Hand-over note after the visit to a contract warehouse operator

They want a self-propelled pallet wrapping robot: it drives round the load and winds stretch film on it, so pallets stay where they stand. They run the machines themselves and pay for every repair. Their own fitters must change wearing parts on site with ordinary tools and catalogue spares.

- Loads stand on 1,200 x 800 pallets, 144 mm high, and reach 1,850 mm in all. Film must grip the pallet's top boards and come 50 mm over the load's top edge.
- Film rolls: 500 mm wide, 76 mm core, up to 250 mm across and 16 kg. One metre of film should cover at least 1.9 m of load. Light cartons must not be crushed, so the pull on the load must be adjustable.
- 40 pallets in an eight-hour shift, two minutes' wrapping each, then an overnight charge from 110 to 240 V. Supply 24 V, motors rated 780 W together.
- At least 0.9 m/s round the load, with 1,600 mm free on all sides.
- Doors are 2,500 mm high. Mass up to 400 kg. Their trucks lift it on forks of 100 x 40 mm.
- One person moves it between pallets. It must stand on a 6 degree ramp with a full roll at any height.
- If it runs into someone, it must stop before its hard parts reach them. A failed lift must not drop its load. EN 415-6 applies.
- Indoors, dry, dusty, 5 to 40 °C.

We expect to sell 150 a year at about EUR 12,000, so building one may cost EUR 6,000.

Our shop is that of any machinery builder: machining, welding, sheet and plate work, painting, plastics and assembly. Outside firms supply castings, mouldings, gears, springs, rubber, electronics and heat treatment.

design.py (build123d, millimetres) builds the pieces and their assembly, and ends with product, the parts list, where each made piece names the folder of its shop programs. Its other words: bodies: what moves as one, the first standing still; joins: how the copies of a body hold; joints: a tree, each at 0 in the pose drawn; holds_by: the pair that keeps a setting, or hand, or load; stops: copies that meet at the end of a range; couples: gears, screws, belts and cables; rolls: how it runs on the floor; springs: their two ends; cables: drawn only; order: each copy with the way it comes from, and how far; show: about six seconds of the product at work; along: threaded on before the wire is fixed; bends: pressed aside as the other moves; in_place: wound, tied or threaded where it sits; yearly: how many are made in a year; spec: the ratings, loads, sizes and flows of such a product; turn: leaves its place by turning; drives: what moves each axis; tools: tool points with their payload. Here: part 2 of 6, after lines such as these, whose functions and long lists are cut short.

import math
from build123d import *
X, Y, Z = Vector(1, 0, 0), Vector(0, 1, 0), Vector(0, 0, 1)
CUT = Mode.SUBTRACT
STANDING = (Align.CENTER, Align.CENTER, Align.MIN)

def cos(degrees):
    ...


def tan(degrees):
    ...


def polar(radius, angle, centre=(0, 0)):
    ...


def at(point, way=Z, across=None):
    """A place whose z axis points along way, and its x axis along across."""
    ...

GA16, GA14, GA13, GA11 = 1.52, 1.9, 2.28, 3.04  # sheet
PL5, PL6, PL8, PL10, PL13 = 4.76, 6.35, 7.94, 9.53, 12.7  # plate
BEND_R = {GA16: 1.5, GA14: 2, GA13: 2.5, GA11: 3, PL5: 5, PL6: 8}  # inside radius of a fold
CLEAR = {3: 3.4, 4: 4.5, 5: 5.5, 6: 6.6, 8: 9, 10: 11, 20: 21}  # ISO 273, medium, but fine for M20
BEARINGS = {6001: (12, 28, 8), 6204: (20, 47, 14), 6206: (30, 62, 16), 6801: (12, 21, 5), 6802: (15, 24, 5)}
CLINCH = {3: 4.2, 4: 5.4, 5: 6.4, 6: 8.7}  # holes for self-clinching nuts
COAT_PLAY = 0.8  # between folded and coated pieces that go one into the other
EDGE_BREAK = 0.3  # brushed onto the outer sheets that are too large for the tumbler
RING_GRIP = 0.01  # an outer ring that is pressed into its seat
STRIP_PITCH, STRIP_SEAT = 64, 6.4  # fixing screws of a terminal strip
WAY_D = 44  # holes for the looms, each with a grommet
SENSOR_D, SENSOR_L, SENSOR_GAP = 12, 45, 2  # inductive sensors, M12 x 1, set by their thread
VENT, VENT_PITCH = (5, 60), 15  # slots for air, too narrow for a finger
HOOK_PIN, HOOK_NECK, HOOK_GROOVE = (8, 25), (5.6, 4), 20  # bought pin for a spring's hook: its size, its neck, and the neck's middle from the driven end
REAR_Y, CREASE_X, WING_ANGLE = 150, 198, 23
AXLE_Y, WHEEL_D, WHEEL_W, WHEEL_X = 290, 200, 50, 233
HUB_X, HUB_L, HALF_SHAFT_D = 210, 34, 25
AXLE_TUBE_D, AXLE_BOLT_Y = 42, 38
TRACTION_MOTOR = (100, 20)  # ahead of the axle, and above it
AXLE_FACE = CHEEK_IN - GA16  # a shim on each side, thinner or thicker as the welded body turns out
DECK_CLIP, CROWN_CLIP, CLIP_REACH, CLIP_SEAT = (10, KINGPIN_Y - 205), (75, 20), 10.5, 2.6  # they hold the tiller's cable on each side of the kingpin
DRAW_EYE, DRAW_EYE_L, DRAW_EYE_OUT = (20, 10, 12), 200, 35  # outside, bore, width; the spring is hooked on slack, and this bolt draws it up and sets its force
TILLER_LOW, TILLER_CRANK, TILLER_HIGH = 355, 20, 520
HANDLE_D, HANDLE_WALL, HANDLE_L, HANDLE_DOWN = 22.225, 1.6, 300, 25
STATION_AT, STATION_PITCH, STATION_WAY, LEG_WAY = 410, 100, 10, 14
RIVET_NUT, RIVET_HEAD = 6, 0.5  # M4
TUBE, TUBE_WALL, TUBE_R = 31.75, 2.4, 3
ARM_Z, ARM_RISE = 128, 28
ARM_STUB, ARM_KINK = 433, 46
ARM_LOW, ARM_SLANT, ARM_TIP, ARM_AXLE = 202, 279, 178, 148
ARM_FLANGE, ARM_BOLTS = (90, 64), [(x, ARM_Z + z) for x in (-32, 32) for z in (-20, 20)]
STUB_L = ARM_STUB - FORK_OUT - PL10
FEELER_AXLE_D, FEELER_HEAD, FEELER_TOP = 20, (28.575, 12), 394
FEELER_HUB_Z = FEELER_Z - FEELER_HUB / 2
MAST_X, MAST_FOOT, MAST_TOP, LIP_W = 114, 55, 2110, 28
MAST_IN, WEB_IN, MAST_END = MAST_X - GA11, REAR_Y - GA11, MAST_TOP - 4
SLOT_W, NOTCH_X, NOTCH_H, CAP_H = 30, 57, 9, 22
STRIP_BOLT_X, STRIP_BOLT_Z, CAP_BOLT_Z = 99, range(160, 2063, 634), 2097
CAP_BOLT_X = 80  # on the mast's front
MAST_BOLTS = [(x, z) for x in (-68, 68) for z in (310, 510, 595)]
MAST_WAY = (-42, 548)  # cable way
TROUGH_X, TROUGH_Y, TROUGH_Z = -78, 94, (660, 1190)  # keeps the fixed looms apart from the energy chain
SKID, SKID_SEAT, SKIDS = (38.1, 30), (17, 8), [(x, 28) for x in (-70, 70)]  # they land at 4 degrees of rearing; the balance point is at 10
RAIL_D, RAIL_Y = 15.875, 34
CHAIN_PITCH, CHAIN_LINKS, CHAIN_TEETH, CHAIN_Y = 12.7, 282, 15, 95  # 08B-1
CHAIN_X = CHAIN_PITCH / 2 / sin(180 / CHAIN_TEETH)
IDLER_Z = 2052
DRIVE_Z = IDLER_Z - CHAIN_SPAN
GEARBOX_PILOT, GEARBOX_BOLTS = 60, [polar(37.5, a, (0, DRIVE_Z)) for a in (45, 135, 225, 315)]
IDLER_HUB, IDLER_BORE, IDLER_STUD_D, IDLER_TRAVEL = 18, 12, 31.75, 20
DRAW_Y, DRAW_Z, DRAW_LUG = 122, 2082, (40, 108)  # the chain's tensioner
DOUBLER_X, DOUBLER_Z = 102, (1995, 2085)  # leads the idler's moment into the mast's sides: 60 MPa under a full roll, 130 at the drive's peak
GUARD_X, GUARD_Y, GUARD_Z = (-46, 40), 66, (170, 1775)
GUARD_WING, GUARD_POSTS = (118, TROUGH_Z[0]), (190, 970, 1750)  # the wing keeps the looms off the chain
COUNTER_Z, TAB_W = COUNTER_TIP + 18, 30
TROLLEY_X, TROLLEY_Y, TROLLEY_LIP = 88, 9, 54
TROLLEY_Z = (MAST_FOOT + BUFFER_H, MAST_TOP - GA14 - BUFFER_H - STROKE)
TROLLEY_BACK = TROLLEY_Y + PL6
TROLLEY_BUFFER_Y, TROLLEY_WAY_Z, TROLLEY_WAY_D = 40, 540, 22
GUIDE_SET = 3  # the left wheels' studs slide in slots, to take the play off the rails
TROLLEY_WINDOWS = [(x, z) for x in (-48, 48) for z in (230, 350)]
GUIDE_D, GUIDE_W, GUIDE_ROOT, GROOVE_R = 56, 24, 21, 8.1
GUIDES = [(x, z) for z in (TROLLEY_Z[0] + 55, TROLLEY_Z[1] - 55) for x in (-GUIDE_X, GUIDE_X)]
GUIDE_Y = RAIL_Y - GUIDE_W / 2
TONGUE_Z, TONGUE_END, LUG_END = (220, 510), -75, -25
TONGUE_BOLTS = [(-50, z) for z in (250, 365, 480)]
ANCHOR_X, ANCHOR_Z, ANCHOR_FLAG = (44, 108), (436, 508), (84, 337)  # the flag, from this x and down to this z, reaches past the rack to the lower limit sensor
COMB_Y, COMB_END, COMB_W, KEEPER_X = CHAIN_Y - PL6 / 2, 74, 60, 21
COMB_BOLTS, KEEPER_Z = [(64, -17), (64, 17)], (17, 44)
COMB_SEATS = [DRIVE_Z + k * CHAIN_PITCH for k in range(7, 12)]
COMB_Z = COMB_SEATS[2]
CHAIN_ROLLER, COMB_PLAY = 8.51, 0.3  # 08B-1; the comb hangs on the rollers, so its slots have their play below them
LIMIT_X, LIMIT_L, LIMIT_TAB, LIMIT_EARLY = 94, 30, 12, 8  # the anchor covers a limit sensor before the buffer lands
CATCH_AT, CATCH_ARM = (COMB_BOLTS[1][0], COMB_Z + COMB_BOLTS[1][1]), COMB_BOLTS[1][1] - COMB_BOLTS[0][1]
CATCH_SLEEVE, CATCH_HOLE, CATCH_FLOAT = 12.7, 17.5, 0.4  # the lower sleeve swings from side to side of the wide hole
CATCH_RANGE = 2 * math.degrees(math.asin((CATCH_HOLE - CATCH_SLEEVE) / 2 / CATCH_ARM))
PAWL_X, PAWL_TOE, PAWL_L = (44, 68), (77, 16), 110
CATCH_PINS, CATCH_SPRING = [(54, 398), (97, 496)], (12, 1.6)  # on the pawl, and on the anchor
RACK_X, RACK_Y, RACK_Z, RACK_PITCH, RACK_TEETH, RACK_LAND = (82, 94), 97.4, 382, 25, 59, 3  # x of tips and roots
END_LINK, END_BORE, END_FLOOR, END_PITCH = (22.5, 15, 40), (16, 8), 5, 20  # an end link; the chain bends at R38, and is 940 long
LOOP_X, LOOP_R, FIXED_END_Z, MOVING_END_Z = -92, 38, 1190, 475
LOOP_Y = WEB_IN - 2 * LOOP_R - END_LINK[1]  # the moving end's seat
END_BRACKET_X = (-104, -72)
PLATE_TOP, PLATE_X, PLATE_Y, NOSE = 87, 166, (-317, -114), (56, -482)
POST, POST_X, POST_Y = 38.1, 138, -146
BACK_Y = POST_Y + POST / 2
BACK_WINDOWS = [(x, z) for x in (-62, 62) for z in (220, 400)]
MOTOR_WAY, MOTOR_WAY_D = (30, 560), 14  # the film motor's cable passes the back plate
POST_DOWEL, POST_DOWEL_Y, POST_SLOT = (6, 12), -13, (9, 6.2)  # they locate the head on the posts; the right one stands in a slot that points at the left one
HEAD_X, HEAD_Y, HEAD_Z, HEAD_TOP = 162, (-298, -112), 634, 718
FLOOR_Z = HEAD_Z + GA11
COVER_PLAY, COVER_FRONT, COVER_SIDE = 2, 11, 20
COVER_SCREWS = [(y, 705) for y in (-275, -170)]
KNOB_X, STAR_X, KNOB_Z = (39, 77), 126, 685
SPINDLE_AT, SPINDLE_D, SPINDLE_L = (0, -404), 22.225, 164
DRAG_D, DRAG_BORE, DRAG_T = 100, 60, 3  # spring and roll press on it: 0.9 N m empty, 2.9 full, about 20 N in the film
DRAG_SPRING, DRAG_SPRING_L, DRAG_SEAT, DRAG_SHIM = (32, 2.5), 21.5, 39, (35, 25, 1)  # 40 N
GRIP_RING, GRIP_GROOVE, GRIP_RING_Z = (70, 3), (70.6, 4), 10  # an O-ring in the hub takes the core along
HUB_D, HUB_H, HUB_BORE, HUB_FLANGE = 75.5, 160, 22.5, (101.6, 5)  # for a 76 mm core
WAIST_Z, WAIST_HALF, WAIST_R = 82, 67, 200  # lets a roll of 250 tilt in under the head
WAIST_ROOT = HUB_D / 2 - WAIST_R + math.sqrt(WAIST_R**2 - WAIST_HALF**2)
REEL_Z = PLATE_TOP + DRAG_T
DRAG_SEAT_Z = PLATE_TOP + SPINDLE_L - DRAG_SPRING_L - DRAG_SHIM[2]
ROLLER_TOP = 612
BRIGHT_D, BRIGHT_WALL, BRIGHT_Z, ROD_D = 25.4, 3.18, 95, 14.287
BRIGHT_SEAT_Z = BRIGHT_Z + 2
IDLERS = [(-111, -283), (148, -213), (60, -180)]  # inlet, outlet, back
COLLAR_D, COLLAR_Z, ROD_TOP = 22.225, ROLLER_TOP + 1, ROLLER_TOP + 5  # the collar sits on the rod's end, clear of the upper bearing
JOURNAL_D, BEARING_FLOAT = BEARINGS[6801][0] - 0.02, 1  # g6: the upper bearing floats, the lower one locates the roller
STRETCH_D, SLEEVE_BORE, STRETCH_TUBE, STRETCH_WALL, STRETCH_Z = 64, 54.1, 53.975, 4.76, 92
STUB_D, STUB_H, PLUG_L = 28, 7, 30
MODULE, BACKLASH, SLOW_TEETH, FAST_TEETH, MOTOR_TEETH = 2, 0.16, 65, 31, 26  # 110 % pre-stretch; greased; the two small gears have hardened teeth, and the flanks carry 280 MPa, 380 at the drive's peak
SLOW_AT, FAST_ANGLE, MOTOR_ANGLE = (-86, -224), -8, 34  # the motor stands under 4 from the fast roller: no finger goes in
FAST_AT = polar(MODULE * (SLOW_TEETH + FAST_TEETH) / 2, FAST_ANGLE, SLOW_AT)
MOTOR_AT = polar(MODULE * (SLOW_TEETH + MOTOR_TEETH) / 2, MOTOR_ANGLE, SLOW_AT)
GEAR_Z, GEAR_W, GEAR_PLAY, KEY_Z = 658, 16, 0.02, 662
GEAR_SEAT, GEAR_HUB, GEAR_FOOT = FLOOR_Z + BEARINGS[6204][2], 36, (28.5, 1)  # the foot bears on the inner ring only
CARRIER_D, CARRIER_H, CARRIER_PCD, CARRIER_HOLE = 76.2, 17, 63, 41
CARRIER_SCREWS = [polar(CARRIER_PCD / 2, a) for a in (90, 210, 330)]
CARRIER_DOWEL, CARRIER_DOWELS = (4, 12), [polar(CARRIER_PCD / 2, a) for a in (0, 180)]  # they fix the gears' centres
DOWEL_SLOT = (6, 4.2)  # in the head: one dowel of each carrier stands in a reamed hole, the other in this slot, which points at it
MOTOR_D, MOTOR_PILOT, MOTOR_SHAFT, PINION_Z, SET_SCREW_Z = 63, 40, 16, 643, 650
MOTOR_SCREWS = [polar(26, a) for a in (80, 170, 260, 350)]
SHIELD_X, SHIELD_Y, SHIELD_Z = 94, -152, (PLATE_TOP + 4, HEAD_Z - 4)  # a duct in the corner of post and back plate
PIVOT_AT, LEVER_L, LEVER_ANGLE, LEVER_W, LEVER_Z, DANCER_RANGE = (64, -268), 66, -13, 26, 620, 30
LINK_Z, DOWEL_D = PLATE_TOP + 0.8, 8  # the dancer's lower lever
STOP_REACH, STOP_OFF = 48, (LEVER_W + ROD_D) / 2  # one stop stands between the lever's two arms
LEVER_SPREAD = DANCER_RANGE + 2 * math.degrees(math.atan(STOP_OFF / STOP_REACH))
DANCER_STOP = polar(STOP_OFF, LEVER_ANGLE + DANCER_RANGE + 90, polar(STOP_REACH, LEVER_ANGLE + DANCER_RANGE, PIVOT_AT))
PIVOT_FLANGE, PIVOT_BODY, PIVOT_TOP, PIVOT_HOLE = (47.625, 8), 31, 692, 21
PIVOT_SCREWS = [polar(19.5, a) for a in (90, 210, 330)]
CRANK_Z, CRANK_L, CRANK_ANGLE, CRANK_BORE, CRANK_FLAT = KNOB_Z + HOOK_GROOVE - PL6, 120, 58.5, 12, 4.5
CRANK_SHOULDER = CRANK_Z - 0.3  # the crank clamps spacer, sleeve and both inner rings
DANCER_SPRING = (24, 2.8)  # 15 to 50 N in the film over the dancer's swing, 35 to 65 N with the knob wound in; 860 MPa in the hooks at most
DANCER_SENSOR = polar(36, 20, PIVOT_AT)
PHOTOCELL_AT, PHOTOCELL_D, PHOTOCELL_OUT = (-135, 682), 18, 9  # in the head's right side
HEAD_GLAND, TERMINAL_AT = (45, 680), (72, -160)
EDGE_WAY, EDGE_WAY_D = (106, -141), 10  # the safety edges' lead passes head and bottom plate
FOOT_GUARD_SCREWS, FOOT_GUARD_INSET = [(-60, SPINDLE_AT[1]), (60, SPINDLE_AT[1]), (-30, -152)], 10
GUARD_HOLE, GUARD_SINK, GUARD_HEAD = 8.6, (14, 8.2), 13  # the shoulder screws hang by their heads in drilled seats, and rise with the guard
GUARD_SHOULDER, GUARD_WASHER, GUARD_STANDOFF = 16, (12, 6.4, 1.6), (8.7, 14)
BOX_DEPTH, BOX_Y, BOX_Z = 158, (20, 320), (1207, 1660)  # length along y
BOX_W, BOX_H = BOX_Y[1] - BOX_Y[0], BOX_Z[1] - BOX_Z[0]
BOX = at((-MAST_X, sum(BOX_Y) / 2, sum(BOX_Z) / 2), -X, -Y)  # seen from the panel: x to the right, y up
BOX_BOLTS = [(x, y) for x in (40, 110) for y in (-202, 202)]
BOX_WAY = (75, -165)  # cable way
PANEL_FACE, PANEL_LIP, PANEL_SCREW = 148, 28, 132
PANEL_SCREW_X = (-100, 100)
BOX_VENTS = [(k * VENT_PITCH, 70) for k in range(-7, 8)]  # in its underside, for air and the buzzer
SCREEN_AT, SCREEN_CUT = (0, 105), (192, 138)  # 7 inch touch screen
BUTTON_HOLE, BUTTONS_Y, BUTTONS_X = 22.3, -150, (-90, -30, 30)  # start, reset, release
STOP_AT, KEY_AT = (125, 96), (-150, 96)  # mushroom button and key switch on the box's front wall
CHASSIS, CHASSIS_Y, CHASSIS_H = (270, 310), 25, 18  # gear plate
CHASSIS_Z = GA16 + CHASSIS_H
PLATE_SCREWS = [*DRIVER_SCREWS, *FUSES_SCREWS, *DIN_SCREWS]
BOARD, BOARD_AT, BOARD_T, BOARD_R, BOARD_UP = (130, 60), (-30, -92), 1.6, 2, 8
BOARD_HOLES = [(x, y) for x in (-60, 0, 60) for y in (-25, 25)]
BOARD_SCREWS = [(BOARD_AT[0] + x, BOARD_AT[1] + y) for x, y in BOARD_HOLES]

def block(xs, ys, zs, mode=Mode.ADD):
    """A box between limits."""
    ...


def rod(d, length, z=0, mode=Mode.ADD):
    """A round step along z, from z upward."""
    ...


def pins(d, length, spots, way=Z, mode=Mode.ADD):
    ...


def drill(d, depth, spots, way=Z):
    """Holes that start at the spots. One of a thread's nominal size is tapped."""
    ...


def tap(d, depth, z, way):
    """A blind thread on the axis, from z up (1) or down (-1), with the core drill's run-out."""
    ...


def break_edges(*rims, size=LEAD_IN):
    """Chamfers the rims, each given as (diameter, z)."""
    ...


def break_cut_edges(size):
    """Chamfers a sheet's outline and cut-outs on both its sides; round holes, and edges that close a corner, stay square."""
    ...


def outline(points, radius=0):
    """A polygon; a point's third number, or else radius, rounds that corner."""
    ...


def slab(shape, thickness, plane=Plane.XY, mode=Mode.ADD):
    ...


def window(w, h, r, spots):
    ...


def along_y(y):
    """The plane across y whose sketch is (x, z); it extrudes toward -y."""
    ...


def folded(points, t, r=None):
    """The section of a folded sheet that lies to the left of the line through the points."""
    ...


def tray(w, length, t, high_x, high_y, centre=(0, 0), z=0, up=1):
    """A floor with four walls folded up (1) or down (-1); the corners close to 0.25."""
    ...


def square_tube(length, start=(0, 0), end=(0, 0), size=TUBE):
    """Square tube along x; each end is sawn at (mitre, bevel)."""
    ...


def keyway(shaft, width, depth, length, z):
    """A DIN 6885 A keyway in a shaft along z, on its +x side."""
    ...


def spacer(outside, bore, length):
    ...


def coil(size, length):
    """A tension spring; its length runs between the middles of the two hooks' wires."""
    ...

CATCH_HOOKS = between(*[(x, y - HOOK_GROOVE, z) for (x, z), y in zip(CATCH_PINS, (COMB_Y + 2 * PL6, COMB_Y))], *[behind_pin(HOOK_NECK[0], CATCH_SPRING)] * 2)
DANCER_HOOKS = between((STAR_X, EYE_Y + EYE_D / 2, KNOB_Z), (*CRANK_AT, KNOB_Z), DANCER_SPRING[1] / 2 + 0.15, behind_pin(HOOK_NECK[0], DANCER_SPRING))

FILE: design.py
def make_tiller_shaft():
    with BuildPart() as shaft:
        square_tube(TILLER_HIGH, start=(0, TILLER_CRANK / 2))
        drill(22.5, TUBE, [(TILLER_HIGH - HANDLE_DOWN, -TUBE / 2, 0)], Y)
        drill(STATION_WAY, TUBE / 2, [(STATION_AT, 0, 0)], -Z)
        drill(RIVET_NUT, TUBE / 2, [(STATION_AT + k * STATION_PITCH / 2, 0, 0) for k in (-1, 1)], -Z)
    return shaft.part


def make_handlebar():
    with BuildPart() as bar:
        rod(HANDLE_D, HANDLE_L, -HANDLE_L / 2)
        rod(HANDLE_D - 2 * HANDLE_WALL, HANDLE_L, -HANDLE_L / 2, CUT)
    return bar.part


def make_tube_cap():
    with BuildPart() as cap:
        slab(window(TUBE, TUBE, TUBE_R, [(0, 0)]), GA11)
    return cap.part


# ================================================================ feeler
def make_arm_flange():
    with BuildPart() as flange:
        slab(window(*ARM_FLANGE, 6, [(0, 0)]), PL10)
        drill(CLEAR[8], PL10, [(x, z - ARM_Z) for x, z in ARM_BOLTS])
    return flange.part


def make_arm_stub():
    with BuildPart() as tube:
        square_tube(STUB_L, end=(-ARM_KINK / 2, 0))
    return tube.part


def make_arm_low_tube():
    with BuildPart() as tube:
        square_tube(ARM_LOW, (ARM_KINK / 2, 0), (0, -ARM_RISE / 2))
    return tube.part


def make_arm_slant_tube():
    with BuildPart() as tube:
        square_tube(ARM_SLANT, (0, ARM_RISE / 2), (0, ARM_RISE / 2))
    return tube.part


def make_arm_tip_tube():
    with BuildPart() as tube:
        square_tube(ARM_TIP, (0, -ARM_RISE / 2))
        drill(CLEAR[20], TUBE, [(ARM_AXLE, 0, -TUBE / 2)])
    return tube.part


def make_crush_sleeve():
    """Stands in the arm's tip, so that the height nuts clamp solid steel."""
    return spacer(25.4, CLEAR[20], TUBE - 2 * TUBE_WALL - 0.1)


def make_feeler_axle():
    """z = 0 under the wheel's hub; M20 from the hub's top, for the nuts that set the height."""
    top, d = FEELER_TOP - FEELER_HUB_Z, FEELER_AXLE_D
    with BuildPart() as axle:
        rod(*FEELER_HEAD, -FEELER_HEAD[1])
        rod(d, top)
        break_edges((FEELER_HEAD[0], -FEELER_HEAD[1]))
        break_edges((d, top), size=1.8)
    return axle.part


# ================================================================ mast
def idler_slot(y, t):
    """The idler slides here to tension the chain."""
    with BuildSketch() as slot:
        with Locations((0, IDLER_Z)):
            SlotCenterToCenter(IDLER_TRAVEL, CLEAR[10], rotation=90)
    slab(slot.sketch, t, along_y(y), CUT)


def make_mast_body(edge_break=EDGE_BREAK):
    def web(d, spots):
        drill(d, GA11, [(x, WEB_IN, z) for x, z in spots], Y)

    def box_side(d, spots):
        drill(d, GA11, [(BOX * Pos(*spot)).position for spot in spots], X)

    lip = MAST_X - LIP_W
    with BuildPart() as mast:
        section = folded([(lip, GA14), (MAST_X, GA14), (MAST_X, REAR_Y), (-MAST_X, REAR_Y), (-MAST_X, GA14), (-lip, GA14)], GA11)
        slab(section, MAST_END - MAST_FOOT, Plane.XY.offset(MAST_FOOT))
        drill(CLINCH[6], GA11, [(k * STRIP_BOLT_X, GA14, z) for k in (-1, 1) for z in (*STRIP_BOLT_Z, CAP_BOLT_Z)], Y)
        web(CLINCH[6], [(k * CAP_BOLT_X, CAP_BOLT_Z) for k in (-1, 1)])
        web(CLEAR[10], MAST_BOLTS)
        web(CLEAR[6], [*GEARBOX_BOLTS, *[(0, z) for z in GUARD_POSTS]])
        web(GEARBOX_PILOT + 0.5, [(0, DRIVE_Z)])
        web(WAY_D, [MAST_WAY])
        web(CLEAR[4], [(LOOP_X, FIXED_END_Z + k * END_PITCH / 2) for k in (-1, 1)])
        idler_slot(REAR_Y, GA11)
        box_side(CLINCH[6], BOX_BOLTS)
        box_side(WAY_D, [BOX_WAY])
        break_cut_edges(edge_break)
    return mast.part


def make_mast_foot():
    with BuildPart() as foot:
        slab(window(2 * MAST_X, REAR_Y - GA14, 6, [(0, (REAR_Y + GA14) / 2)]), PL6)
        slab(window(2 * MAST_X - 70, 50, 10, [(0, CHAIN_Y + 5)]), PL6, mode=CUT)  # dirt falls through
        drill(8, PL6, SKIDS)
    return foot.part


def make_skid():
    """z = 0 on the mast's foot, and the screw's seat opens upward."""
    with BuildPart() as skid:
        rod(*SKID)
        rod(CLEAR[8], SKID[1], mode=CUT)
        rod(SKID_SEAT[0], SKID[1], SKID_SEAT[1], CUT)
        break_edges(SKID, size=4)
    return skid.part


def make_mast_doubler():
    low, high = DOUBLER_Z
    with BuildPart() as plate:
        slab(window(2 * DOUBLER_X, high - low, 8, [(0, (low + high) / 2)]), PL8, along_y(PL8))
        idler_slot(PL8, PL8)
    return plate.part


def make_loom_trough():
    low, high = TROUGH_Z
    with BuildPart() as trough:
        slab(folded([(TROUGH_X, WEB_IN), (TROUGH_X, TROUGH_Y), (GUARD_X[0] - 1, TROUGH_Y)], GA16), high - low, Plane.XY.offset(low))
    return trough.part


def make_catch_rack():
    """Each tooth has a level ledge for the pawl."""
    tip, root = RACK_X
    tooth = [(root, 0), (tip, RACK_PITCH - RACK_LAND), (tip, RACK_PITCH)]
    teeth = [(x, k * RACK_PITCH + z) for k in range(RACK_TEETH) for x, z in tooth]
    with BuildPart() as rack:
        slab(outline([(MAST_IN, 0), *teeth, (MAST_IN, RACK_TEETH * RACK_PITCH)]), PL8, along_y(PL8))
    return rack.part


def make_guide_rail():
    with BuildPart() as rail:
        rod(RAIL_D, MAST_END - MAST_FOOT - 30)
    return rail.part


def make_chain_guard():
    (left, right), (low, high), (tip, start) = GUARD_X, GUARD_Z, GUARD_WING
    with BuildPart() as guard:
        slab(folded([(left, tip), (left, GUARD_Y), (right, GUARD_Y)], GA14), high - start, Plane.XY.offset(start))
        block((left + 3 * GA14, right), (GUARD_Y, GUARD_Y + GA14), (low, start))
        drill(CLEAR[6] + 0.4, GA14, [(0, GUARD_Y, z) for z in GUARD_POSTS], Y)
    return guard.part


def make_guard_post():
    length = WEB_IN - GUARD_Y - GA14
    with BuildPart() as post:
        rod(RAIL_D, length)
        break_edges((RAIL_D, 0), (RAIL_D, length))
        tap(6, 13, 0, 1)
        tap(6, 13, length, -1)
    return post.part


def make_limit_tab():
    wall = MAST_IN - LIMIT_X
    with BuildPart() as tab:
        slab(folded([(-SENSOR_D - 1, 0), (wall, 0), (wall, TAB_W)], GA11), TAB_W, along_y(TAB_W / 2))
        drill(SENSOR_D, GA11, [(0, 0)])
    return tab.part


def make_counter_tab():
    with BuildPart() as tab:
        slab(folded([(CHAIN_Y - 16, 0), (WEB_IN, 0), (WEB_IN, TAB_W)], GA11), TAB_W, Plane.YZ.offset(-TAB_W / 2))
        drill(SENSOR_D, GA11, [(0, CHAIN_Y)])
    return tab.part


def make_cover_strip(edge_break=EDGE_BREAK):
    top = MAST_TOP - CAP_H - 0.3
    with BuildPart() as strip:
        corners = [(SLOT_W / 2, MAST_FOOT), (MAST_X, MAST_FOOT), (MAST_X, top), (NOTCH_X, top), (NOTCH_X, top - NOTCH_H), (SLOT_W / 2, top - NOTCH_H)]
        slab(outline(corners, 1), GA14, along_y(GA14))
        drill(CLEAR[6], GA14, [(STRIP_BOLT_X, 0, z) for z in STRIP_BOLT_Z], Y)
        break_cut_edges(edge_break)
    return strip.part


def make_mast_cap():
    depth = REAR_Y + GA14 + COAT_PLAY
    with BuildPart() as cap:
        tray(2 * (MAST_X + GA14) + COAT_PLAY, depth, GA14, CAP_H, CAP_H, (0, depth / 2), MAST_TOP, -1)
        drill(CLEAR[6], GA14, [(k * x, y, CAP_BOLT_Z) for k in (-1, 1) for x, y in ((STRIP_BOLT_X, 0), (CAP_BOLT_X, REAR_Y + COAT_PLAY))], Y)
    return cap.part


def make_draw_lug():
    wide, tip = DRAW_LUG
    with BuildPart() as lug:
        slab(outline([(wide / 2, WEB_IN), (-wide / 2, WEB_IN), (-wide / 2, tip, 10), (wide / 2, tip, 10)]), PL10)
        drill(CLEAR[8], PL10, [(0, DRAW_Y)])
    return lug.part


def make_idler_stud():
    """z = 0 on the mast's web; M12 on its tip, M8 across it for the draw bolt."""
    seat = WEB_IN - CHAIN_Y - IDLER_HUB / 2
    tip = seat + IDLER_HUB + 18
    with BuildPart() as stud:
        rod(IDLER_STUD_D, seat - 2)
        rod(18, seat)
        rod(IDLER_BORE, tip)
        break_edges((IDLER_STUD_D, 0), (IDLER_STUD_D, seat - 2))
        break_edges((IDLER_BORE, tip), size=1.2)
        tap(10, 19.5, 0, 1)
        drill(8, IDLER_STUD_D, [(-IDLER_STUD_D / 2, 0, WEB_IN - DRAW_Y)], X)
    return stud.part


# ================================================================ trolley
def make_trolley_plate():
    low, high = TROLLEY_Z
    with BuildPart() as plate:
        slab(folded([(TROLLEY_LIP, high), (TROLLEY_Y, high), (TROLLEY_Y, low), (TROLLEY_LIP, low)], PL6), 2 * TROLLEY_X, Plane.YZ.offset(-TROLLEY_X))
        slab(window(44, 90, 10, TROLLEY_WINDOWS), PL6, along_y(TROLLEY_BACK), CUT)
        drill(20, PL6, [(0, TROLLEY_Y, GUARD_POSTS[0]), *[(x, TROLLEY_Y, COMB_Z + z) for x, z in COMB_BOLTS]], Y)  # for the spanner
        drill(CLEAR[8], PL6, [(x, TROLLEY_Y, z) for x, z in GUIDES if x > 0], Y)
        with BuildSketch(along_y(TROLLEY_BACK)):
            with Locations(*[(x, z) for x, z in GUIDES if x < 0]):
                SlotCenterToCenter(GUIDE_SET, CLEAR[8])
        extrude(amount=PL6, mode=CUT)
        drill(TROLLEY_WAY_D, PL6, [(0, TROLLEY_Y, TROLLEY_WAY_Z)], Y)
        drill(CLEAR[8], PL6, [(0, TROLLEY_BUFFER_Y, z) for z in (low, high - PL6)])
    return plate.part


def make_trolley_tongue():
    low, high = TONGUE_Z
    with BuildPart() as tongue:
        slab(outline([(TROLLEY_Y, low), (TROLLEY_Y, high), (TONGUE_END, high, 10), (TONGUE_END, low, 10)]), PL10, Plane.YZ)
        drill(CLEAR[10], PL10, [(0, y, z) for y, z in TONGUE_BOLTS], X)
    return tongue.part


def make_chain_anchor():
    with BuildPart() as anchor:
        slab(folded([(ANCHOR_X[1], COMB_Y), (ANCHOR_X[0], COMB_Y), (ANCHOR_X[0], TROLLEY_BACK)], PL5), ANCHOR_Z[1] - ANCHOR_Z[0], Plane.XY.offset(ANCHOR_Z[0]))
        block((ANCHOR_FLAG[0], ANCHOR_X[1]), (COMB_Y - PL5, COMB_Y), (ANCHOR_FLAG[1], ANCHOR_Z[0]))
        stop, pin = polar(CATCH_ARM * cos(CATCH_RANGE / 2), CATCH_RANGE / 2 - 90, CATCH_AT), CATCH_PINS[1]
        for d, (x, z) in ((CATCH_SLEEVE + 0.1, CATCH_AT), (CATCH_HOLE, stop), (HOOK_PIN[0], pin)):
            drill(d, PL5, [(x, COMB_Y, z)], -Y)
    return anchor.part


def make_chain_comb():
    """Its teeth stand between five rollers of the chain."""
    tips, half = CHAIN_X - 4, 2 * CHAIN_PITCH + 8
    with BuildPart() as comb:
        with BuildSketch(along_y(PL6)):
            add(outline([(tips, -half), (COMB_END, -half, 10), (COMB_END, half, 10), (tips, half)]))
            with Locations(*[(CHAIN_X - 5, z - COMB_Z - COMB_PLAY / 2) for z in COMB_SEATS]):
                SlotCenterToCenter(10, CHAIN_ROLLER + COMB_PLAY, mode=CUT)
        extrude(amount=PL6)
        drill(CLEAR[8], PL6, [(x, 0, z) for x, z in COMB_BOLTS], Y)
    return comb.part


def make_catch_pawl():
    """Lies between comb and keeper; its toe points at the rack."""
    (left, right), (toe, instep), half = PAWL_X, PAWL_TOE, COMB_W / 2
    sole, (x, z) = CATCH_AT[1] - COMB_Z - PAWL_L, CATCH_PINS[0]
    with BuildPart() as pawl:
        corners = [(left, half, 6), (left, sole, 10), (toe, sole), (toe, sole + 2), (right, sole + instep, 10), (right, -half - 10, 10), (COMB_END, -half, 10), (COMB_END, half, 6)]
        slab(outline(corners), PL6, along_y(PL6))
        drill(CLEAR[8], PL6, [(x, 0, z) for x, z in COMB_BOLTS], Y)
        drill(HOOK_PIN[0], PL6, [(x, 0, z - COMB_Z)], Y)
    return pawl.part


def make_catch_sleeve():
    """Turns in the anchor; the comb bolt clamps it to the comb."""
    return spacer(CATCH_SLEEVE, 8.2, PL5 + CATCH_FLOAT)


def make_catch_spring():
    return coil(CATCH_SPRING, (CATCH_HOOKS[1] - CATCH_HOOKS[0]).length)


def make_link_bracket():
    """Carries the energy chain's moving end."""
    (tip, root), high = END_BRACKET_X, END_LINK[2]
    with BuildPart() as bracket:
        slab(folded([(root, TROLLEY_BACK), (root, LOOP_Y), (tip, LOOP_Y)], GA11), high, Plane.XY.offset(MOVING_END_Z - high / 2))
        drill(CLEAR[4], GA11, [(LOOP_X, LOOP_Y, MOVING_END_Z + k * END_PITCH / 2) for k in (-1, 1)], -Y)
    return bracket.part


def make_chain_keeper():
    """Hooks behind the chain above the catch's pivot, so that it can't leave the comb; y = 0 on the pawl."""
    low, high = KEEPER_Z
    with BuildPart() as keeper:
        slab(folded([(COMB_END, GA11), (KEEPER_X, GA11), (KEEPER_X, -17)], GA11), high - low, Plane.XY.offset(low))
        block((PAWL_X[0], COMB_END), (0, GA11), (-COMB_W / 2, low))
        drill(CLEAR[8], GA11, [(x, 0, z) for x, z in COMB_BOLTS], Y)
    return keeper.part


def make_guide_wheel():
    _, seat, wide = BEARINGS[6001]
    with BuildPart() as wheel:
        rod(GUIDE_D, GUIDE_W)
        rod(seat - 4, GUIDE_W, mode=CUT)
        drill(seat - 0.1, wide, [(0, 0, 0), (0, 0, GUIDE_W - wide)])  # grips two 6001, and is shut in between them
        break_edges(*[(d, z) for d in (GUIDE_D, seat - 0.1) for z in (0, GUIDE_W)])
        with Locations((0, 0, GUIDE_W / 2)):
            Torus(GUIDE_ROOT + GROOVE_R, GROOVE_R, mode=CUT)
    return wheel.part


def make_guide_stud():
    d, collar = BEARINGS[6001][0], GUIDE_Y - TROLLEY_BACK
    top = collar + GUIDE_W + 0.05
    with BuildPart() as stud:
        rod(17, collar)
        rod(d, top)
        break_edges((17, 0), (d, top), size=0.3)
        rod(8, top, mode=CUT)
    return stud.part


# ================================================================ carriage frame
def plate_outline(inset, radius):
    x, shift = PLATE_X - inset, inset * 0.4
    half = [(NOSE[0] - shift, NOSE[1] + inset), (x, PLATE_Y[0] + shift), (x, PLATE_Y[1] - inset)]
    return outline(half + [(-x, y) for x, y in half[::-1]], radius)


def make_bottom_plate(edge_break=EDGE_BREAK):
    with BuildPart() as plate:
        slab(plate_outline(0, 3), PL13)
        drill(CLEAR[10], PL13, [SPINDLE_AT])
        drill(8.2, PL13, [SLOW_AT, FAST_AT, *IDLERS])
        with Locations(*[(*spot, PL13) for spot in FOOT_GUARD_SCREWS]):
            CounterBoreHole(GUARD_HOLE / 2, GUARD_SINK[0] / 2, GUARD_SINK[1])
        with Locations(*[at((*spot, PL13 - GUARD_SINK[1]), -Z) for spot in FOOT_GUARD_SCREWS]):  # the drill's point
            Cone(GUARD_SINK[0] / 2, 0, GUARD_SINK[0] / 2 / tan(59), align=STANDING, mode=CUT)
        drill(DOWEL_D, PL13, [PIVOT_AT])  # reamed
        drill(EDGE_WAY_D, PL13, [EDGE_WAY])
        break_cut_edges(edge_break)
    return plate.part


def make_carriage_post():
    with BuildPart() as post:
        square_tube(HEAD_Z - PL13 - PLATE_TOP, size=POST)
    return post.part


def make_post_cap():
    with BuildPart() as cap:
        slab(window(POST, POST, TUBE_R, [(0, 0)]), PL13)
        drill(10, PL13, [(0, 0)])
        drill(POST_DOWEL[0], PL13, [(0, POST_DOWEL_Y)])  # reamed in the welded frame
    return cap.part


def make_back_plate(edge_break=EDGE_BREAK):
    half = POST_X - POST / 2
    with BuildPart() as plate:
        block((-half, half), (BACK_Y - PL5, BACK_Y), (PLATE_TOP, HEAD_Z - 1))
        slab(window(70, 130, 15, BACK_WINDOWS), PL5, along_y(BACK_Y), CUT)
        drill(MOTOR_WAY_D, PL5, [(MOTOR_WAY[0], BACK_Y, MOTOR_WAY[1])], -Y)
        break_cut_edges(edge_break)
    return plate.part


def make_carriage_lug(edge_break=EDGE_BREAK):
    low, high = TONGUE_Z
    with BuildPart() as lug:
        slab(outline([(BACK_Y, low - 70), (LUG_END, low, 10), (LUG_END, high, 10), (BACK_Y, high)]), PL10, Plane.YZ)
        drill(CLEAR[10], PL10, [(0, y, z) for y, z in TONGUE_BOLTS], X)
        break_cut_edges(edge_break)
    return lug.part


def make_cable_shield():
    with BuildPart() as shield:
        slab(folded([(SHIELD_X, BACK_Y - PL5), (SHIELD_X, SHIELD_Y), (POST_X - POST / 2, SHIELD_Y)], GA16), SHIELD_Z[1] - SHIELD_Z[0], Plane.XY.offset(SHIELD_Z[0]))
    return shield.part


def make_head(edge_break=EDGE_BREAK):
    def floor(d, spots, centre=(0, 0)):
        drill(d, GA11, [(centre[0] + x, centre[1] + y, HEAD_Z) for x, y in spots])

    def rear(d, xs, z=KNOB_Z):
        drill(d, GA11, [(x, HEAD_Y[0], z) for x in xs], Y)

    high = HEAD_TOP - GA16 - BEND_R[GA16] - HEAD_Z
    with BuildPart() as head:
        tray(2 * HEAD_X, HEAD_Y[1] - HEAD_Y[0], GA11, high, high, (0, sum(HEAD_Y) / 2), HEAD_Z)
        floor(CLEAR[10], [(-POST_X, POST_Y), (POST_X, POST_Y)])
        floor(POST_DOWEL[0], [(-POST_X, POST_Y)], (0, POST_DOWEL_Y))
        with BuildSketch(Plane.XY.offset(HEAD_Z)):
            with Locations((POST_X, POST_Y + POST_DOWEL_Y)):
                SlotOverall(*POST_SLOT)
        extrude(amount=GA11, mode=CUT)
        floor(8.2, IDLERS)
        floor(CARRIER_HOLE, [SLOW_AT, FAST_AT])
        for centre in (SLOW_AT, FAST_AT):
            floor(CLINCH[5], CARRIER_SCREWS, centre)
            floor(CARRIER_DOWEL[0], CARRIER_DOWELS[:1], centre)  # reamed
            with BuildSketch(Plane.XY.offset(HEAD_Z)):
                with Locations(Vector(centre) + Vector(CARRIER_DOWELS[1])):
                    SlotOverall(*DOWEL_SLOT)
            extrude(amount=GA11, mode=CUT)
        floor(MOTOR_PILOT + 0.2, [MOTOR_AT])
        floor(CLEAR[5] - 0.2, MOTOR_SCREWS, MOTOR_AT)
        floor(PIVOT_HOLE, [PIVOT_AT])
        floor(CLEAR[4], PIVOT_SCREWS, PIVOT_AT)
        floor(8.2, [DANCER_STOP])
        floor(SENSOR_D, [DANCER_SENSOR])
        floor(EDGE_WAY_D, [EDGE_WAY])
        floor(2.5, [(k * STRIP_PITCH / 2, 0) for k in (-1, 1)], TERMINAL_AT)
        rear(7.3, KNOB_X)  # potentiometers, with their locating tabs
        rear(3.2, [x + 7.8 for x in KNOB_X])
        rear(8.4, [STAR_X])
        drill(20.2, GA11, [(HEAD_GLAND[0], HEAD_Y[1], HEAD_GLAND[1])], -Y)
        drill(PHOTOCELL_D + 0.4, GA11, [(HEAD_X, *PHOTOCELL_AT)], -X)
        drill(CLINCH[4], GA11, [(x, y, z) for x in (-HEAD_X, HEAD_X - GA11) for y, z in COVER_SCREWS], X)
        break_cut_edges(edge_break)
    return head.part


def make_head_cover(edge_break=EDGE_BREAK):
    inside = HEAD_X + COAT_PLAY / 2
    with BuildPart() as cover:
        tray(2 * (inside + GA16), HEAD_Y[1] - HEAD_Y[0] + 2 * COVER_PLAY, GA16, COVER_SIDE, COVER_FRONT, (0, sum(HEAD_Y) / 2), HEAD_TOP, -1)
        drill(CLEAR[4], GA16, [(x, y, z) for x in (-inside - GA16, inside) for y, z in COVER_SCREWS], X)
        break_cut_edges(edge_break)
    return cover.part


def make_foot_guard(edge_break=EDGE_BREAK):
    with BuildPart() as guard:
        slab(plate_outline(FOOT_GUARD_INSET, 6), GA14)
        drill(GUARD_STANDOFF[0], GA14, FOOT_GUARD_SCREWS)
        break_cut_edges(edge_break)
    return guard.part


# ================================================================ film reel
def make_spindle():
    with BuildPart() as spindle:
        rod(SPINDLE_D, SPINDLE_L)
        break_edges((SPINDLE_D, 0), (SPINDLE_D, SPINDLE_L))
        tap(10, 21, 0, 1)
        tap(8, 17, SPINDLE_L, -1)
    return spindle.part


def make_drag_washer():
    with BuildPart() as washer:
        rod(DRAG_D, DRAG_T)
        rod(DRAG_BORE, DRAG_T, mode=CUT)
    return washer.part


def make_drag_spring():
    outside, wire = DRAG_SPRING
    return ring(outside, outside - 2 * wire, DRAG_SPRING_L)

def make_core_hub():
    with BuildPart() as hub:
        rod(*HUB_FLANGE)
        rod(HUB_D, HUB_H)
        rod(HUB_D, GRIP_GROOVE[1], GRIP_RING_Z - GRIP_GROOVE[1] / 2, CUT)
        rod(GRIP_GROOVE[0], GRIP_GROOVE[1], GRIP_RING_Z - GRIP_GROOVE[1] / 2)
        rod(HUB_BORE, HUB_H, mode=CUT)
        rod(DRAG_SEAT, HUB_H, DRAG_SEAT_Z - REEL_Z, CUT)
        break_edges((HUB_D, HUB_H), size=6)
        with BuildSketch(Plane.XZ):
            with BuildLine():
                waist = ThreePointArc((HUB_D / 2, WAIST_Z - WAIST_HALF), (WAIST_ROOT, WAIST_Z), (HUB_D / 2, WAIST_Z + WAIST_HALF))
                Line(waist @ 0, waist @ 1)
            make_face()
        revolve(axis=Axis.Z, mode=CUT)
    return hub.part


# ================================================================ rollers
def make_bright_roller():
    length, seat, wide = ROLLER_TOP - BRIGHT_Z, BEARINGS[6801][1] - RING_GRIP, BEARINGS[6801][2]
    with BuildPart() as roller:
        rod(BRIGHT_D, length)
        rod(BRIGHT_D - 2 * BRIGHT_WALL, length, mode=CUT)
        rod(seat, BRIGHT_SEAT_Z - BRIGHT_Z + wide, mode=CUT)  # N7, two 6801
        rod(seat, wide, length - wide, CUT)
        break_edges(*[(d, z) for d in (BRIGHT_D, seat) for z in (0, length)], size=0.3)
    return roller.part


def make_roller_rod():
    """z = 0 under the lower bearing, whose journal ends just short of its face, so that the foot clamps the inner ring."""
    length, (d, _, wide) = ROD_TOP - BRIGHT_SEAT_Z, BEARINGS[6801]
    with BuildPart() as axle:
        rod(JOURNAL_D, length - wide, wide)
        rod(d, wide - 0.2, 0.2)
        rod(ROD_D, ROLLER_TOP - BRIGHT_SEAT_Z - 2 * wide - BEARING_FLOAT, wide)
        break_edges((d, 0.2), (JOURNAL_D, length), size=0.3)
        tap(8, 18, 0.2, 1)
        tap(8, 18, length, -1)
    return axle.part


def make_roller_foot():
    return spacer(ROD_D, 8.2, BRIGHT_SEAT_Z - PLATE_TOP)


def collar(top):
    """z = 0 on its underside; its bore is piloted on the rod's end."""
    length = top - COLLAR_Z
    with BuildPart() as sleeve:
        rod(COLLAR_D, length)
        rod(8.2, length, mode=CUT)
        rod(JOURNAL_D + 0.1, ROD_TOP - COLLAR_Z, mode=CUT)
        break_edges((COLLAR_D, 0), (COLLAR_D, length), (JOURNAL_D + 0.1, 0), size=0.3)
    return sleeve.part


def make_roller_collar():
    return collar(HEAD_Z)


def make_dancer_collar():
    return collar(LEVER_Z)


def make_stretch_tube():
    length, seat, wide = ROLLER_TOP - STRETCH_Z, BEARINGS[6204][1] - RING_GRIP, BEARINGS[6204][2]
    with BuildPart() as tube:
        rod(STRETCH_TUBE, length)
        rod(STRETCH_TUBE - 2 * STRETCH_WALL, length, mode=CUT)
        rod(seat, PLATE_TOP + STUB_H + wide - STRETCH_Z, mode=CUT)  # N7, 6204
        rod(seat, PLUG_L + 1, length - PLUG_L - 1, CUT)
        break_edges(*[(d, z) for d in (STRETCH_TUBE, seat) for z in (0, length)])
    return tube.part


def make_stretch_sleeve():
    with BuildPart() as sleeve:
        rod(STRETCH_D, ROLLER_TOP - STRETCH_Z)
        rod(SLEEVE_BORE, ROLLER_TOP - STRETCH_Z, mode=CUT)
    return sleeve.part


def make_stretch_shaft():
    """z = 0 on the tube's upper end."""
    d, plug, _ = BEARINGS[6204]
    neck, top = FLOOR_Z - ROLLER_TOP, GEAR_Z + GEAR_W - 0.5 - ROLLER_TOP
    with BuildPart() as shaft:
        rod(plug - 0.06, PLUG_L, -PLUG_L)  # set into the tube with retaining compound
        rod(50.8, 3)
        rod(26, neck)
        rod(d + 0.01, top)  # k6
        break_edges((plug - 0.06, -PLUG_L), (d + 0.01, top))
        tap(8, 17, top, -1)
        keyway(d, 6, 3.5, 14, KEY_Z - ROLLER_TOP)
    return shaft.part


def make_stretch_stub():
    d, _, wide = BEARINGS[6204]
    with BuildPart() as stub:
        rod(STUB_D, STUB_H - 1)
        rod(d - 0.01, STUB_H + wide)  # g6: the lower bearing floats, the upper one locates the roller
        break_edges((STUB_D, 0), (d - 0.01, STUB_H + wide))
        rod(8, STUB_H + wide, mode=CUT)
    return stub.part


def make_bearing_carrier():
    _, seat, wide = BEARINGS[6204]
    with BuildPart() as carrier:
        rod(CARRIER_D, CARRIER_H)
        rod(CARRIER_HOLE, CARRIER_H, mode=CUT)
        rod(seat, wide, mode=CUT)  # H7, 6204
        break_edges((seat, 0), (CARRIER_D, 0), (CARRIER_D, CARRIER_H))
        drill(CLEAR[5], CARRIER_H, CARRIER_SCREWS)
        drill(CARRIER_DOWEL[0], CARRIER_H, CARRIER_DOWELS)  # reamed
    return carrier.part


def gear_outline(teeth):
    """Involute teeth of 20 degrees, one of them on +x."""
    pitch = MODULE * teeth / 2
    base, tip, root = pitch * cos(20), pitch + MODULE, pitch - 1.25 * MODULE

    def half(r):
        pressure = math.acos(min(base / r, 1))
        return 90 / teeth + math.degrees(tan(20) - math.radians(20) - math.tan(pressure) + pressure - BACKLASH / 2 / pitch)

    start = max(base, root)
    with BuildLine(mode=Mode.PRIVATE) as tooth:
        for side in (-1, 1):
            ThreePointArc([polar(r, side * half(r)) for r in (start, (start + tip) / 2, tip)])
            if start > root:
                Line([polar(r, side * half(r)) for r in (root, start)])
        ThreePointArc([polar(tip, side * half(tip)) for side in (-1, 0, 1)])
        ThreePointArc(polar(root, half(root)), polar(root, 180 / teeth), polar(root, 360 / teeth - half(root)))
    return Face(Wire([edge.rotate(Axis.Z, k * 360 / teeth) for k in range(teeth) for edge in tooth.edges()]))


KEYSEAT = {20: (6, 12.8), 16: (5, 10.3)}  # DIN 6885: width, and floor from the axis


def gear(teeth, bore, foot):
    """z = 0 under the teeth; the hub reaches down to foot."""
    wide, floor = KEYSEAT[bore]
    rod(*GEAR_FOOT, foot - GEAR_Z)
    rod(GEAR_HUB, GEAR_Z - foot - GEAR_FOOT[1], foot + GEAR_FOOT[1] - GEAR_Z)
    slab(gear_outline(teeth), GEAR_W)
    rod(bore + GEAR_PLAY, GEAR_W + GEAR_Z - foot, foot - GEAR_Z, CUT)
    break_edges((bore + GEAR_PLAY, foot - GEAR_Z))
    block((0, floor), (-wide / 2, wide / 2), (foot - GEAR_Z, GEAR_W), CUT)


def make_slow_gear():
    with BuildPart() as wheel:
        gear(SLOW_TEETH, 20, GEAR_SEAT)
    return wheel.part


def make_fast_gear():
    with BuildPart() as wheel:
        gear(FAST_TEETH, 20, GEAR_SEAT)
    return wheel.part


def make_motor_gear():
    with BuildPart() as wheel:
        gear(MOTOR_TEETH, MOTOR_SHAFT, PINION_Z)
        drill(6, GEAR_HUB / 2, [(0, 0, SET_SCREW_Z - GEAR_Z)], -X)
    return wheel.part


# ================================================================ dancer
def make_dancer_lever():
    with BuildPart() as lever:
        with BuildSketch():
            for length, angle in ((LEVER_L, 0), (STOP_REACH + 4, LEVER_SPREAD)):
                with Locations(polar(length / 2, angle)):
                    SlotCenterToCenter(length, LEVER_W, rotation=angle)
            fillet(vertices().sort_by_distance((*polar(LEVER_W, LEVER_SPREAD / 2), 0))[0], 4)
        extrude(amount=PL10)
        drill(BEARINGS[6802][0], PL10, [(0, 0)])
        with Locations((LEVER_L, 0, PL10)):
            CounterSinkHole(CLEAR[8] / 2, 2.24 * 8 / 2, counter_sink_angle=90)
    return lever.part


def make_dancer_link():
    """The lower lever; the roller's screw is sunk in its underside."""
    with BuildPart() as link:
        with BuildSketch():
            with Locations((LEVER_L / 2, 0)):
                SlotCenterToCenter(LEVER_L, LEVER_W)
        extrude(amount=PL6)
        drill(DOWEL_D + 0.2, PL6, [(0, 0)])
        with Locations(at((LEVER_L, 0, 0), -Z)):
            CounterSinkHole(CLEAR[8] / 2, 2.24 * 8 / 2, counter_sink_angle=90)
    return link.part


def make_dancer_foot():
    return spacer(ROD_D, CLEAR[8], BRIGHT_SEAT_Z - LINK_Z - PL6)


def make_dancer_shaft():
    """z = 0 on the lever; the flat for the crank faces +x."""
    d, foot = BEARINGS[6802][0], LEVER_Z + PL10
    shoulder, top = CRANK_SHOULDER - foot, CRANK_Z + PL6 - 0.3 - foot
    with BuildPart() as shaft:
        rod(d - 0.1, 8, -8)
        rod(17.462, FLOOR_Z - foot)
        rod(d - 0.01, shoulder)  # g6
        rod(CRANK_BORE - 0.1, top)
        break_edges((d - 0.1, -8), (d - 0.01, shoulder), size=0.3)
        tap(6, 12, top, -1)
        block((CRANK_FLAT, d), (-d, d), (shoulder, top), CUT)
    return shaft.part


def make_dancer_housing():
    high, seat, wide = PIVOT_TOP - FLOOR_Z, BEARINGS[6802][1] - RING_GRIP, BEARINGS[6802][2]
    with BuildPart() as housing:
        rod(*PIVOT_FLANGE)
        rod(PIVOT_BODY, high)
        rod(PIVOT_HOLE, high, mode=CUT)
        drill(seat, wide, [(0, 0, 0), (0, 0, high - wide)])  # N7, two 6802
        break_edges((seat, 0), (seat, high), (PIVOT_BODY, high), size=0.3)
        drill(4, PIVOT_FLANGE[1], PIVOT_SCREWS)
    return housing.part


def make_dancer_spacer():
    return spacer(17.462, BEARINGS[6802][0] + 0.1, CRANK_Z - PIVOT_TOP)


def make_dancer_sleeve():
    return spacer(17.462, BEARINGS[6802][0] + 0.1, PIVOT_TOP - FLOOR_Z - 2 * BEARINGS[6802][2])


def make_dancer_crank():
    with BuildPart() as crank:
        with BuildSketch():
            with Locations((CRANK_L / 2, 0)):
                SlotCenterToCenter(CRANK_L, 22)
        extrude(amount=PL6)
        with BuildSketch():
            Circle(CRANK_BORE / 2 + 0.05)
            with Locations((CRANK_FLAT + 0.1, 0)):
                Rectangle(CRANK_BORE, CRANK_BORE, align=(Align.MIN, Align.CENTER), mode=CUT)
        extrude(amount=PL6, mode=CUT)
        drill(HOOK_PIN[0], PL6, [(CRANK_L, 0)])
    return crank.part


def make_dancer_spring():
    return coil(DANCER_SPRING, (DANCER_HOOKS[1] - DANCER_HOOKS[0]).length)


# ================================================================ control box
def make_control_box(edge_break=EDGE_BREAK):
    with BuildPart() as box:
        tray(BOX_W, BOX_H, GA16, BOX_DEPTH, BOX_DEPTH)
        drill(CLEAR[6], GA16, BOX_BOLTS)
        drill(WAY_D, GA16, [BOX_WAY])
        drill(CLEAR[5], BOX_H, [(x, -BOX_H / 2, PANEL_SCREW) for x in PANEL_SCREW_X], Y)
        slab(window(*VENT, 2, BOX_VENTS), GA16, along_y(GA16 - BOX_H / 2), CUT)
        drill(BUTTON_HOLE, GA16, [(-BOX_W / 2, *STOP_AT), (-BOX_W / 2, *KEY_AT)], X)
        break_cut_edges(edge_break)
    return box.part


def make_control_panel():
    high = BOX_H - 2 * GA16 - COAT_PLAY
    with BuildPart() as panel:
        tray(BOX_W - 2 * GA16 - COAT_PLAY, high, GA16, PANEL_LIP, PANEL_LIP, z=PANEL_FACE, up=-1)
        face = Plane.XY.offset(PANEL_FACE - GA16)
        slab(window(*SCREEN_CUT, 1, [SCREEN_AT]), GA16, face, CUT)
        with BuildSketch(face):  # 22 mm controls, each with its notch against turning
            with Locations(*[(x, BUTTONS_Y) for x in BUTTONS_X]):
                Circle(BUTTON_HOLE / 2)
                Rectangle(3.2, 13, align=(Align.CENTER, Align.MIN))
        extrude(amount=GA16, mode=CUT)
        drill(CLINCH[5], high, [(x, -high / 2, PANEL_SCREW) for x in PANEL_SCREW_X], Y)
    return panel.part


def make_gear_plate():
    half, high = CHASSIS[0] / 2, CHASSIS[1]
    with BuildPart() as plate:
        slab(folded([(half, GA16), (half, CHASSIS_Z), (-half, CHASSIS_Z), (-half, GA16)], GA13), high, along_y(CHASSIS_Y + high / 2))
        drill(CLINCH[4], GA13, [(x, y, CHASSIS_Z) for x, y in PLATE_SCREWS], -Z)
        drill(CLINCH[3], GA13, [(x, y, CHASSIS_Z) for x, y in BOARD_SCREWS], -Z)
    return plate.part


def make_interface_board():
    with BuildPart() as board:
        slab(window(*BOARD, BOARD_R, [(0, 0)]), BOARD_T)
        drill(3.2, BOARD_T, BOARD_HOLES)
    return board.part


# ================================================================ standard parts
HEX = {5: 8, 6: 10, 8: 13, 10: 16, 12: 18, 18: 24, 20: 30}  # across flats
FLANGE_HEADS = {5: (8, 5.4, 11.8, 1), 6: (10, 6.6, 14.2, 1.1), 8: (13, 8.1, 18, 1.2), 10: (15, 9.2, 22.3, 1.5)}  # DIN 6921
CAP_HEADS = {2.5: 4.5, 3: 5.5, 4: 7, 5: 8.5, 6: 10, 8: 13}  # ISO 4762
BUTTON_HEADS = {4: 7.6, 5: 9.5, 6: 10.5, 8: 14, 10: 17.5}  # ISO 7380
CLINCH_BODIES = {3: (6.3, 1.5), 4: (7.9, 2), 5: (8.7, 2), 6: (11, 4)}


def shank(d, length):
    rod(d, length, -length)
    break_edges((d, -length), size=min(0.12 * d, 0.6))


def hexagon(flats, high, z=0, mode=Mode.ADD):
    with BuildSketch() as shape:
        RegularPolygon(flats / 2, 6, major_radius=False)
    slab(shape.sketch, high, Plane.XY.offset(z), mode)


def hex_head(flats, high):
    rod(flats / cos(30), high)
    break_edges((flats / cos(30), 0), (flats / cos(30), high), size=0.06 * flats)
    hexagon(flats, high, mode=Mode.INTERSECT)


def flange_bolt(d, length):
    flats, high, flange, edge = FLANGE_HEADS[d]
    with BuildPart() as bolt:
        hexagon(flats, high)
        Cone(0.475 * flats + tan(60) * high, 0.475 * flats, high, align=STANDING, mode=Mode.INTERSECT)
        rod(flange, edge)
        with Locations((0, 0, edge)):
            Cone(flange / 2, flats / 2, 0.22 * (flange - flats), align=STANDING)
        shank(d, length)
    return bolt.part


def hex_bolt(d, length):
    with BuildPart() as bolt:
        hex_head(HEX[d], 0.66 * d)
        shank(d, length)
    return bolt.part


def cap_screw(d, length):
    with BuildPart() as screw:
        rod(CAP_HEADS[d], d)
        break_edges((CAP_HEADS[d], d), size=0.09 * d)
        hexagon(0.8 * d, 0.55 * d, 0.45 * d, CUT)
        shank(d, length)
    return screw.part


def button_screw(d, length):
    r, high = BUTTON_HEADS[d] / 2, 0.55 * d
    with BuildPart() as screw:
        with BuildSketch(Plane.XZ):
            with BuildLine():
                Polyline((r, 0.15 * high), (r, 0), (0, 0), (0, high), (0.4 * r, high))
                ThreePointArc((0.4 * r, high), (0.75 * r, 0.68 * high), (r, 0.15 * high))
            make_face()
        revolve(axis=Axis.Z)
        hexagon(0.6 * d, 0.6 * high, 0.4 * high, CUT)
        shank(d, length)
    return screw.part


def countersunk_screw(d, length):
    with BuildPart() as screw:
        shank(d, length)
        with Locations((0, 0, -0.62 * d)):
            Cone(d / 2, 1.12 * d, 0.62 * d, align=STANDING)
        hexagon(0.6 * d, 0.44 * d, -0.44 * d, CUT)
    return screw.part


def threaded_rod(d, length, socket=0):
    with BuildPart() as stud:
        shank(d, length)
        if socket:
            hexagon(d / 2, socket, -socket, CUT)
    return stud.part


def hex_nut(d, high, collar=0):
    with BuildPart() as nut:
        hex_head(HEX[d], high)
        if collar:  # holds the nylon insert
            rod(0.93 * HEX[d], collar, high)
            break_edges((0.93 * HEX[d], high + collar), size=0.06 * HEX[d])
        rod(d, high + collar, mode=CUT)
    return nut.part


def ring(outside, bore, length):
    with BuildPart() as washer:
        rod(outside, length)
        rod(bore, length, mode=CUT)
    return washer.part


def clinch_nut(d):
    with BuildPart() as nut:
        rod(*CLINCH_BODIES[d])
        rod(CLINCH[d], 0.9, -0.9)
        rod(d, 5, -0.9, CUT)
    return nut.part


def make_rivet_nut():
    with BuildPart() as nut:
        rod(6.9, RIVET_HEAD)
        rod(RIVET_NUT, 8.7, -8.7)  # as set, without the collar that it folds to behind the wall
        rod(4, 10, -8.7, CUT)
        rod(4.7, 5, -4.2, CUT)
    return nut.part


def p_clip(d, reach):
    """The cable runs along y above x = 0, and the screw is at +x."""
    t, wide = 1.2, 10
    r, bend, upper = (d + t) / 2, 1 + t / 2, CLIP_SEAT - t / 2
    fall = math.degrees(math.asin((r + t / 2 - upper - bend) / (r + bend)))
    knee, end = (r + bend) * cos(fall), reach + wide / 2
    with BuildPart() as band:
        with BuildLine(Plane.XZ) as path:
            Line((end, t / 2), (0, t / 2))
            CenterArc((0, r + t / 2), r, -90, -270 - fall)
            CenterArc((knee, upper + bend), bend, 180 - fall, 90 + fall)
            Line((knee, upper), (end, upper))
        with BuildSketch(Plane((end, 0, t / 2), x_dir=Y, z_dir=-X)):
            Rectangle(wide, t)
        sweep(path=path.line)
        drill(4.4, CLIP_SEAT, [(reach, 0)])
        fillet(band.edges().filter_by(Axis.Z).group_by(Axis.X)[-1], 4)
    return band.part


def dowel_pin(d, length):
    with BuildPart() as pin:
        rod(d, length)
        break_edges((d, 0), (d, length), size=0.1 * d)
    return pin.part


def make_hook_pin():
    """z = 0 on the end that is driven in; its grooves aren't drawn"""
    (d, length), (neck, wide) = HOOK_PIN, HOOK_NECK
    with BuildPart() as pin:
        add(dowel_pin(d, length))
        rod(d, wide, HOOK_GROOVE - wide / 2, CUT)
        rod(neck, wide, HOOK_GROOVE - wide / 2)
    return pin.part


def make_draw_eye():
    """z = 0 in the middle of its eye; the thread runs down -z."""
    outside, bore, wide = DRAW_EYE
    with BuildPart() as bolt:
        shank(10, DRAW_EYE_L)
        pins(outside, wide, [(-wide / 2, 0, 0)], X)
        drill(bore, wide, [(-wide / 2, 0, 0)], X)
    return bolt.part


def make_grip_ring():
    """As stretched in its groove."""
    with BuildPart() as seal:
        Torus((GRIP_GROOVE[0] + GRIP_RING[1]) / 2, GRIP_RING[1] / 2)
    return seal.part


def bearing(number):
    """The inner and the outer ring."""
    bore, outside, wide = BEARINGS[number]
    race = bore + 0.32 * (outside - bore)
    return ring(race, bore, wide), ring(outside, race + 0.1, wide)


def parallel_key(width, high, length):
    with BuildPart() as key:
        with BuildSketch():
            SlotOverall(length, width)
        extrude(amount=high)
        chamfer(key.faces().sort_by(Axis.Z)[0].edges() + key.faces().sort_by(Axis.Z)[-1].edges(), 0.3)
    return key.part


def key_seat(shaft, depth, z):
    """Where the key lies in the keyway of a shaft along z."""
    return at((shaft / 2 - depth, 0, z), X, Z)


# ================================================================ bought units, by their outer sizes
def make_transaxle():
    """Differential, motor and brake; the axle is the x axis."""
    ahead, above = TRACTION_MOTOR
    with BuildPart() as case:
        pins(AXLE_TUBE_D, 2 * (HUB_X - 8), [(8 - HUB_X, 0, 0)], X)
        with BuildSketch(Plane.YZ.offset(30)):
            Circle(70)
            with Locations(TRACTION_MOTOR):
                Circle(54)
            add(outline([(0, -55), (ahead, above - 50), (ahead, above + 50), (0, 65)]))
        extrude(amount=90)
        pins(100, 150, [(30, ahead, above)], -X)
        pins(84, 42, [(-120, ahead, above)], -X)  # brake
        pins(8, 130, [(-150, ahead, above)], Y)  # its release lever, reached from the left
        with Locations((-150, ahead + 130, above)):
            Sphere(11)
        with BuildSketch(Plane.YZ.offset(AXLE_FACE - 12), Plane.YZ.offset(-AXLE_FACE)):
            SlotCenterToCenter(2 * AXLE_BOLT_Y - 20, 50)
        extrude(amount=12)
        drill(10, 12, [(x, k * AXLE_BOLT_Y, 0) for x in (AXLE_FACE - 12, -AXLE_FACE) for k in (-1, 1)], X)
        for side in (-1, 1):
            drill(30.1, HUB_X, [(side * 130, 0, 0)], X * side)
    return case.part


def make_half_shaft():
    """z = 0 at the shoulder for the wheel."""
    with BuildPart() as shaft:
        rod(30, HUB_X - 130.5, 130.5 - HUB_X)
        rod(HALF_SHAFT_D, HUB_L - 0.5)
        break_edges((HALF_SHAFT_D, HUB_L - 0.5), size=1)
        keyway(HALF_SHAFT_D, 8, 4, 25, HUB_L / 2)
        tap(8, 17, HUB_L - 0.5, -1)
    return shaft.part


def make_rear_wheel_centre():
    """z = 0 on the hub's inner end."""
    low, high, rim = WHEEL_X - HUB_X - WHEEL_W / 2, WHEEL_X - HUB_X + WHEEL_W / 2, WHEEL_D / 2 - 25
    with BuildPart() as centre:
        section = [(HALF_SHAFT_D / 2, 0), (25, 0), (25, 18, 3), (rim - 5, 18, 3), (rim - 5, low), (rim, low), (rim, high), (rim - 5, high), (rim - 5, 24, 3), (25, 24, 3), (25, HUB_L), (HALF_SHAFT_D / 2, HUB_L)]
        revolve(Plane.XZ * outline(section), Axis.Z)
        break_edges((HALF_SHAFT_D, 0))
        block((0, 15.8), (-4, 4), (0, HUB_L), CUT)  # DIN 6885 keyway
    return centre.part


def make_rear_tyre():
    low, high, rim = WHEEL_X - HUB_X - WHEEL_W / 2, WHEEL_X - HUB_X + WHEEL_W / 2, WHEEL_D / 2 - 25
    with BuildPart() as tyre:
        revolve(Plane.XZ * outline([(rim, low), (WHEEL_D / 2, low, 7), (WHEEL_D / 2, high, 7), (rim, high)]), Axis.Z)
    return tyre.part
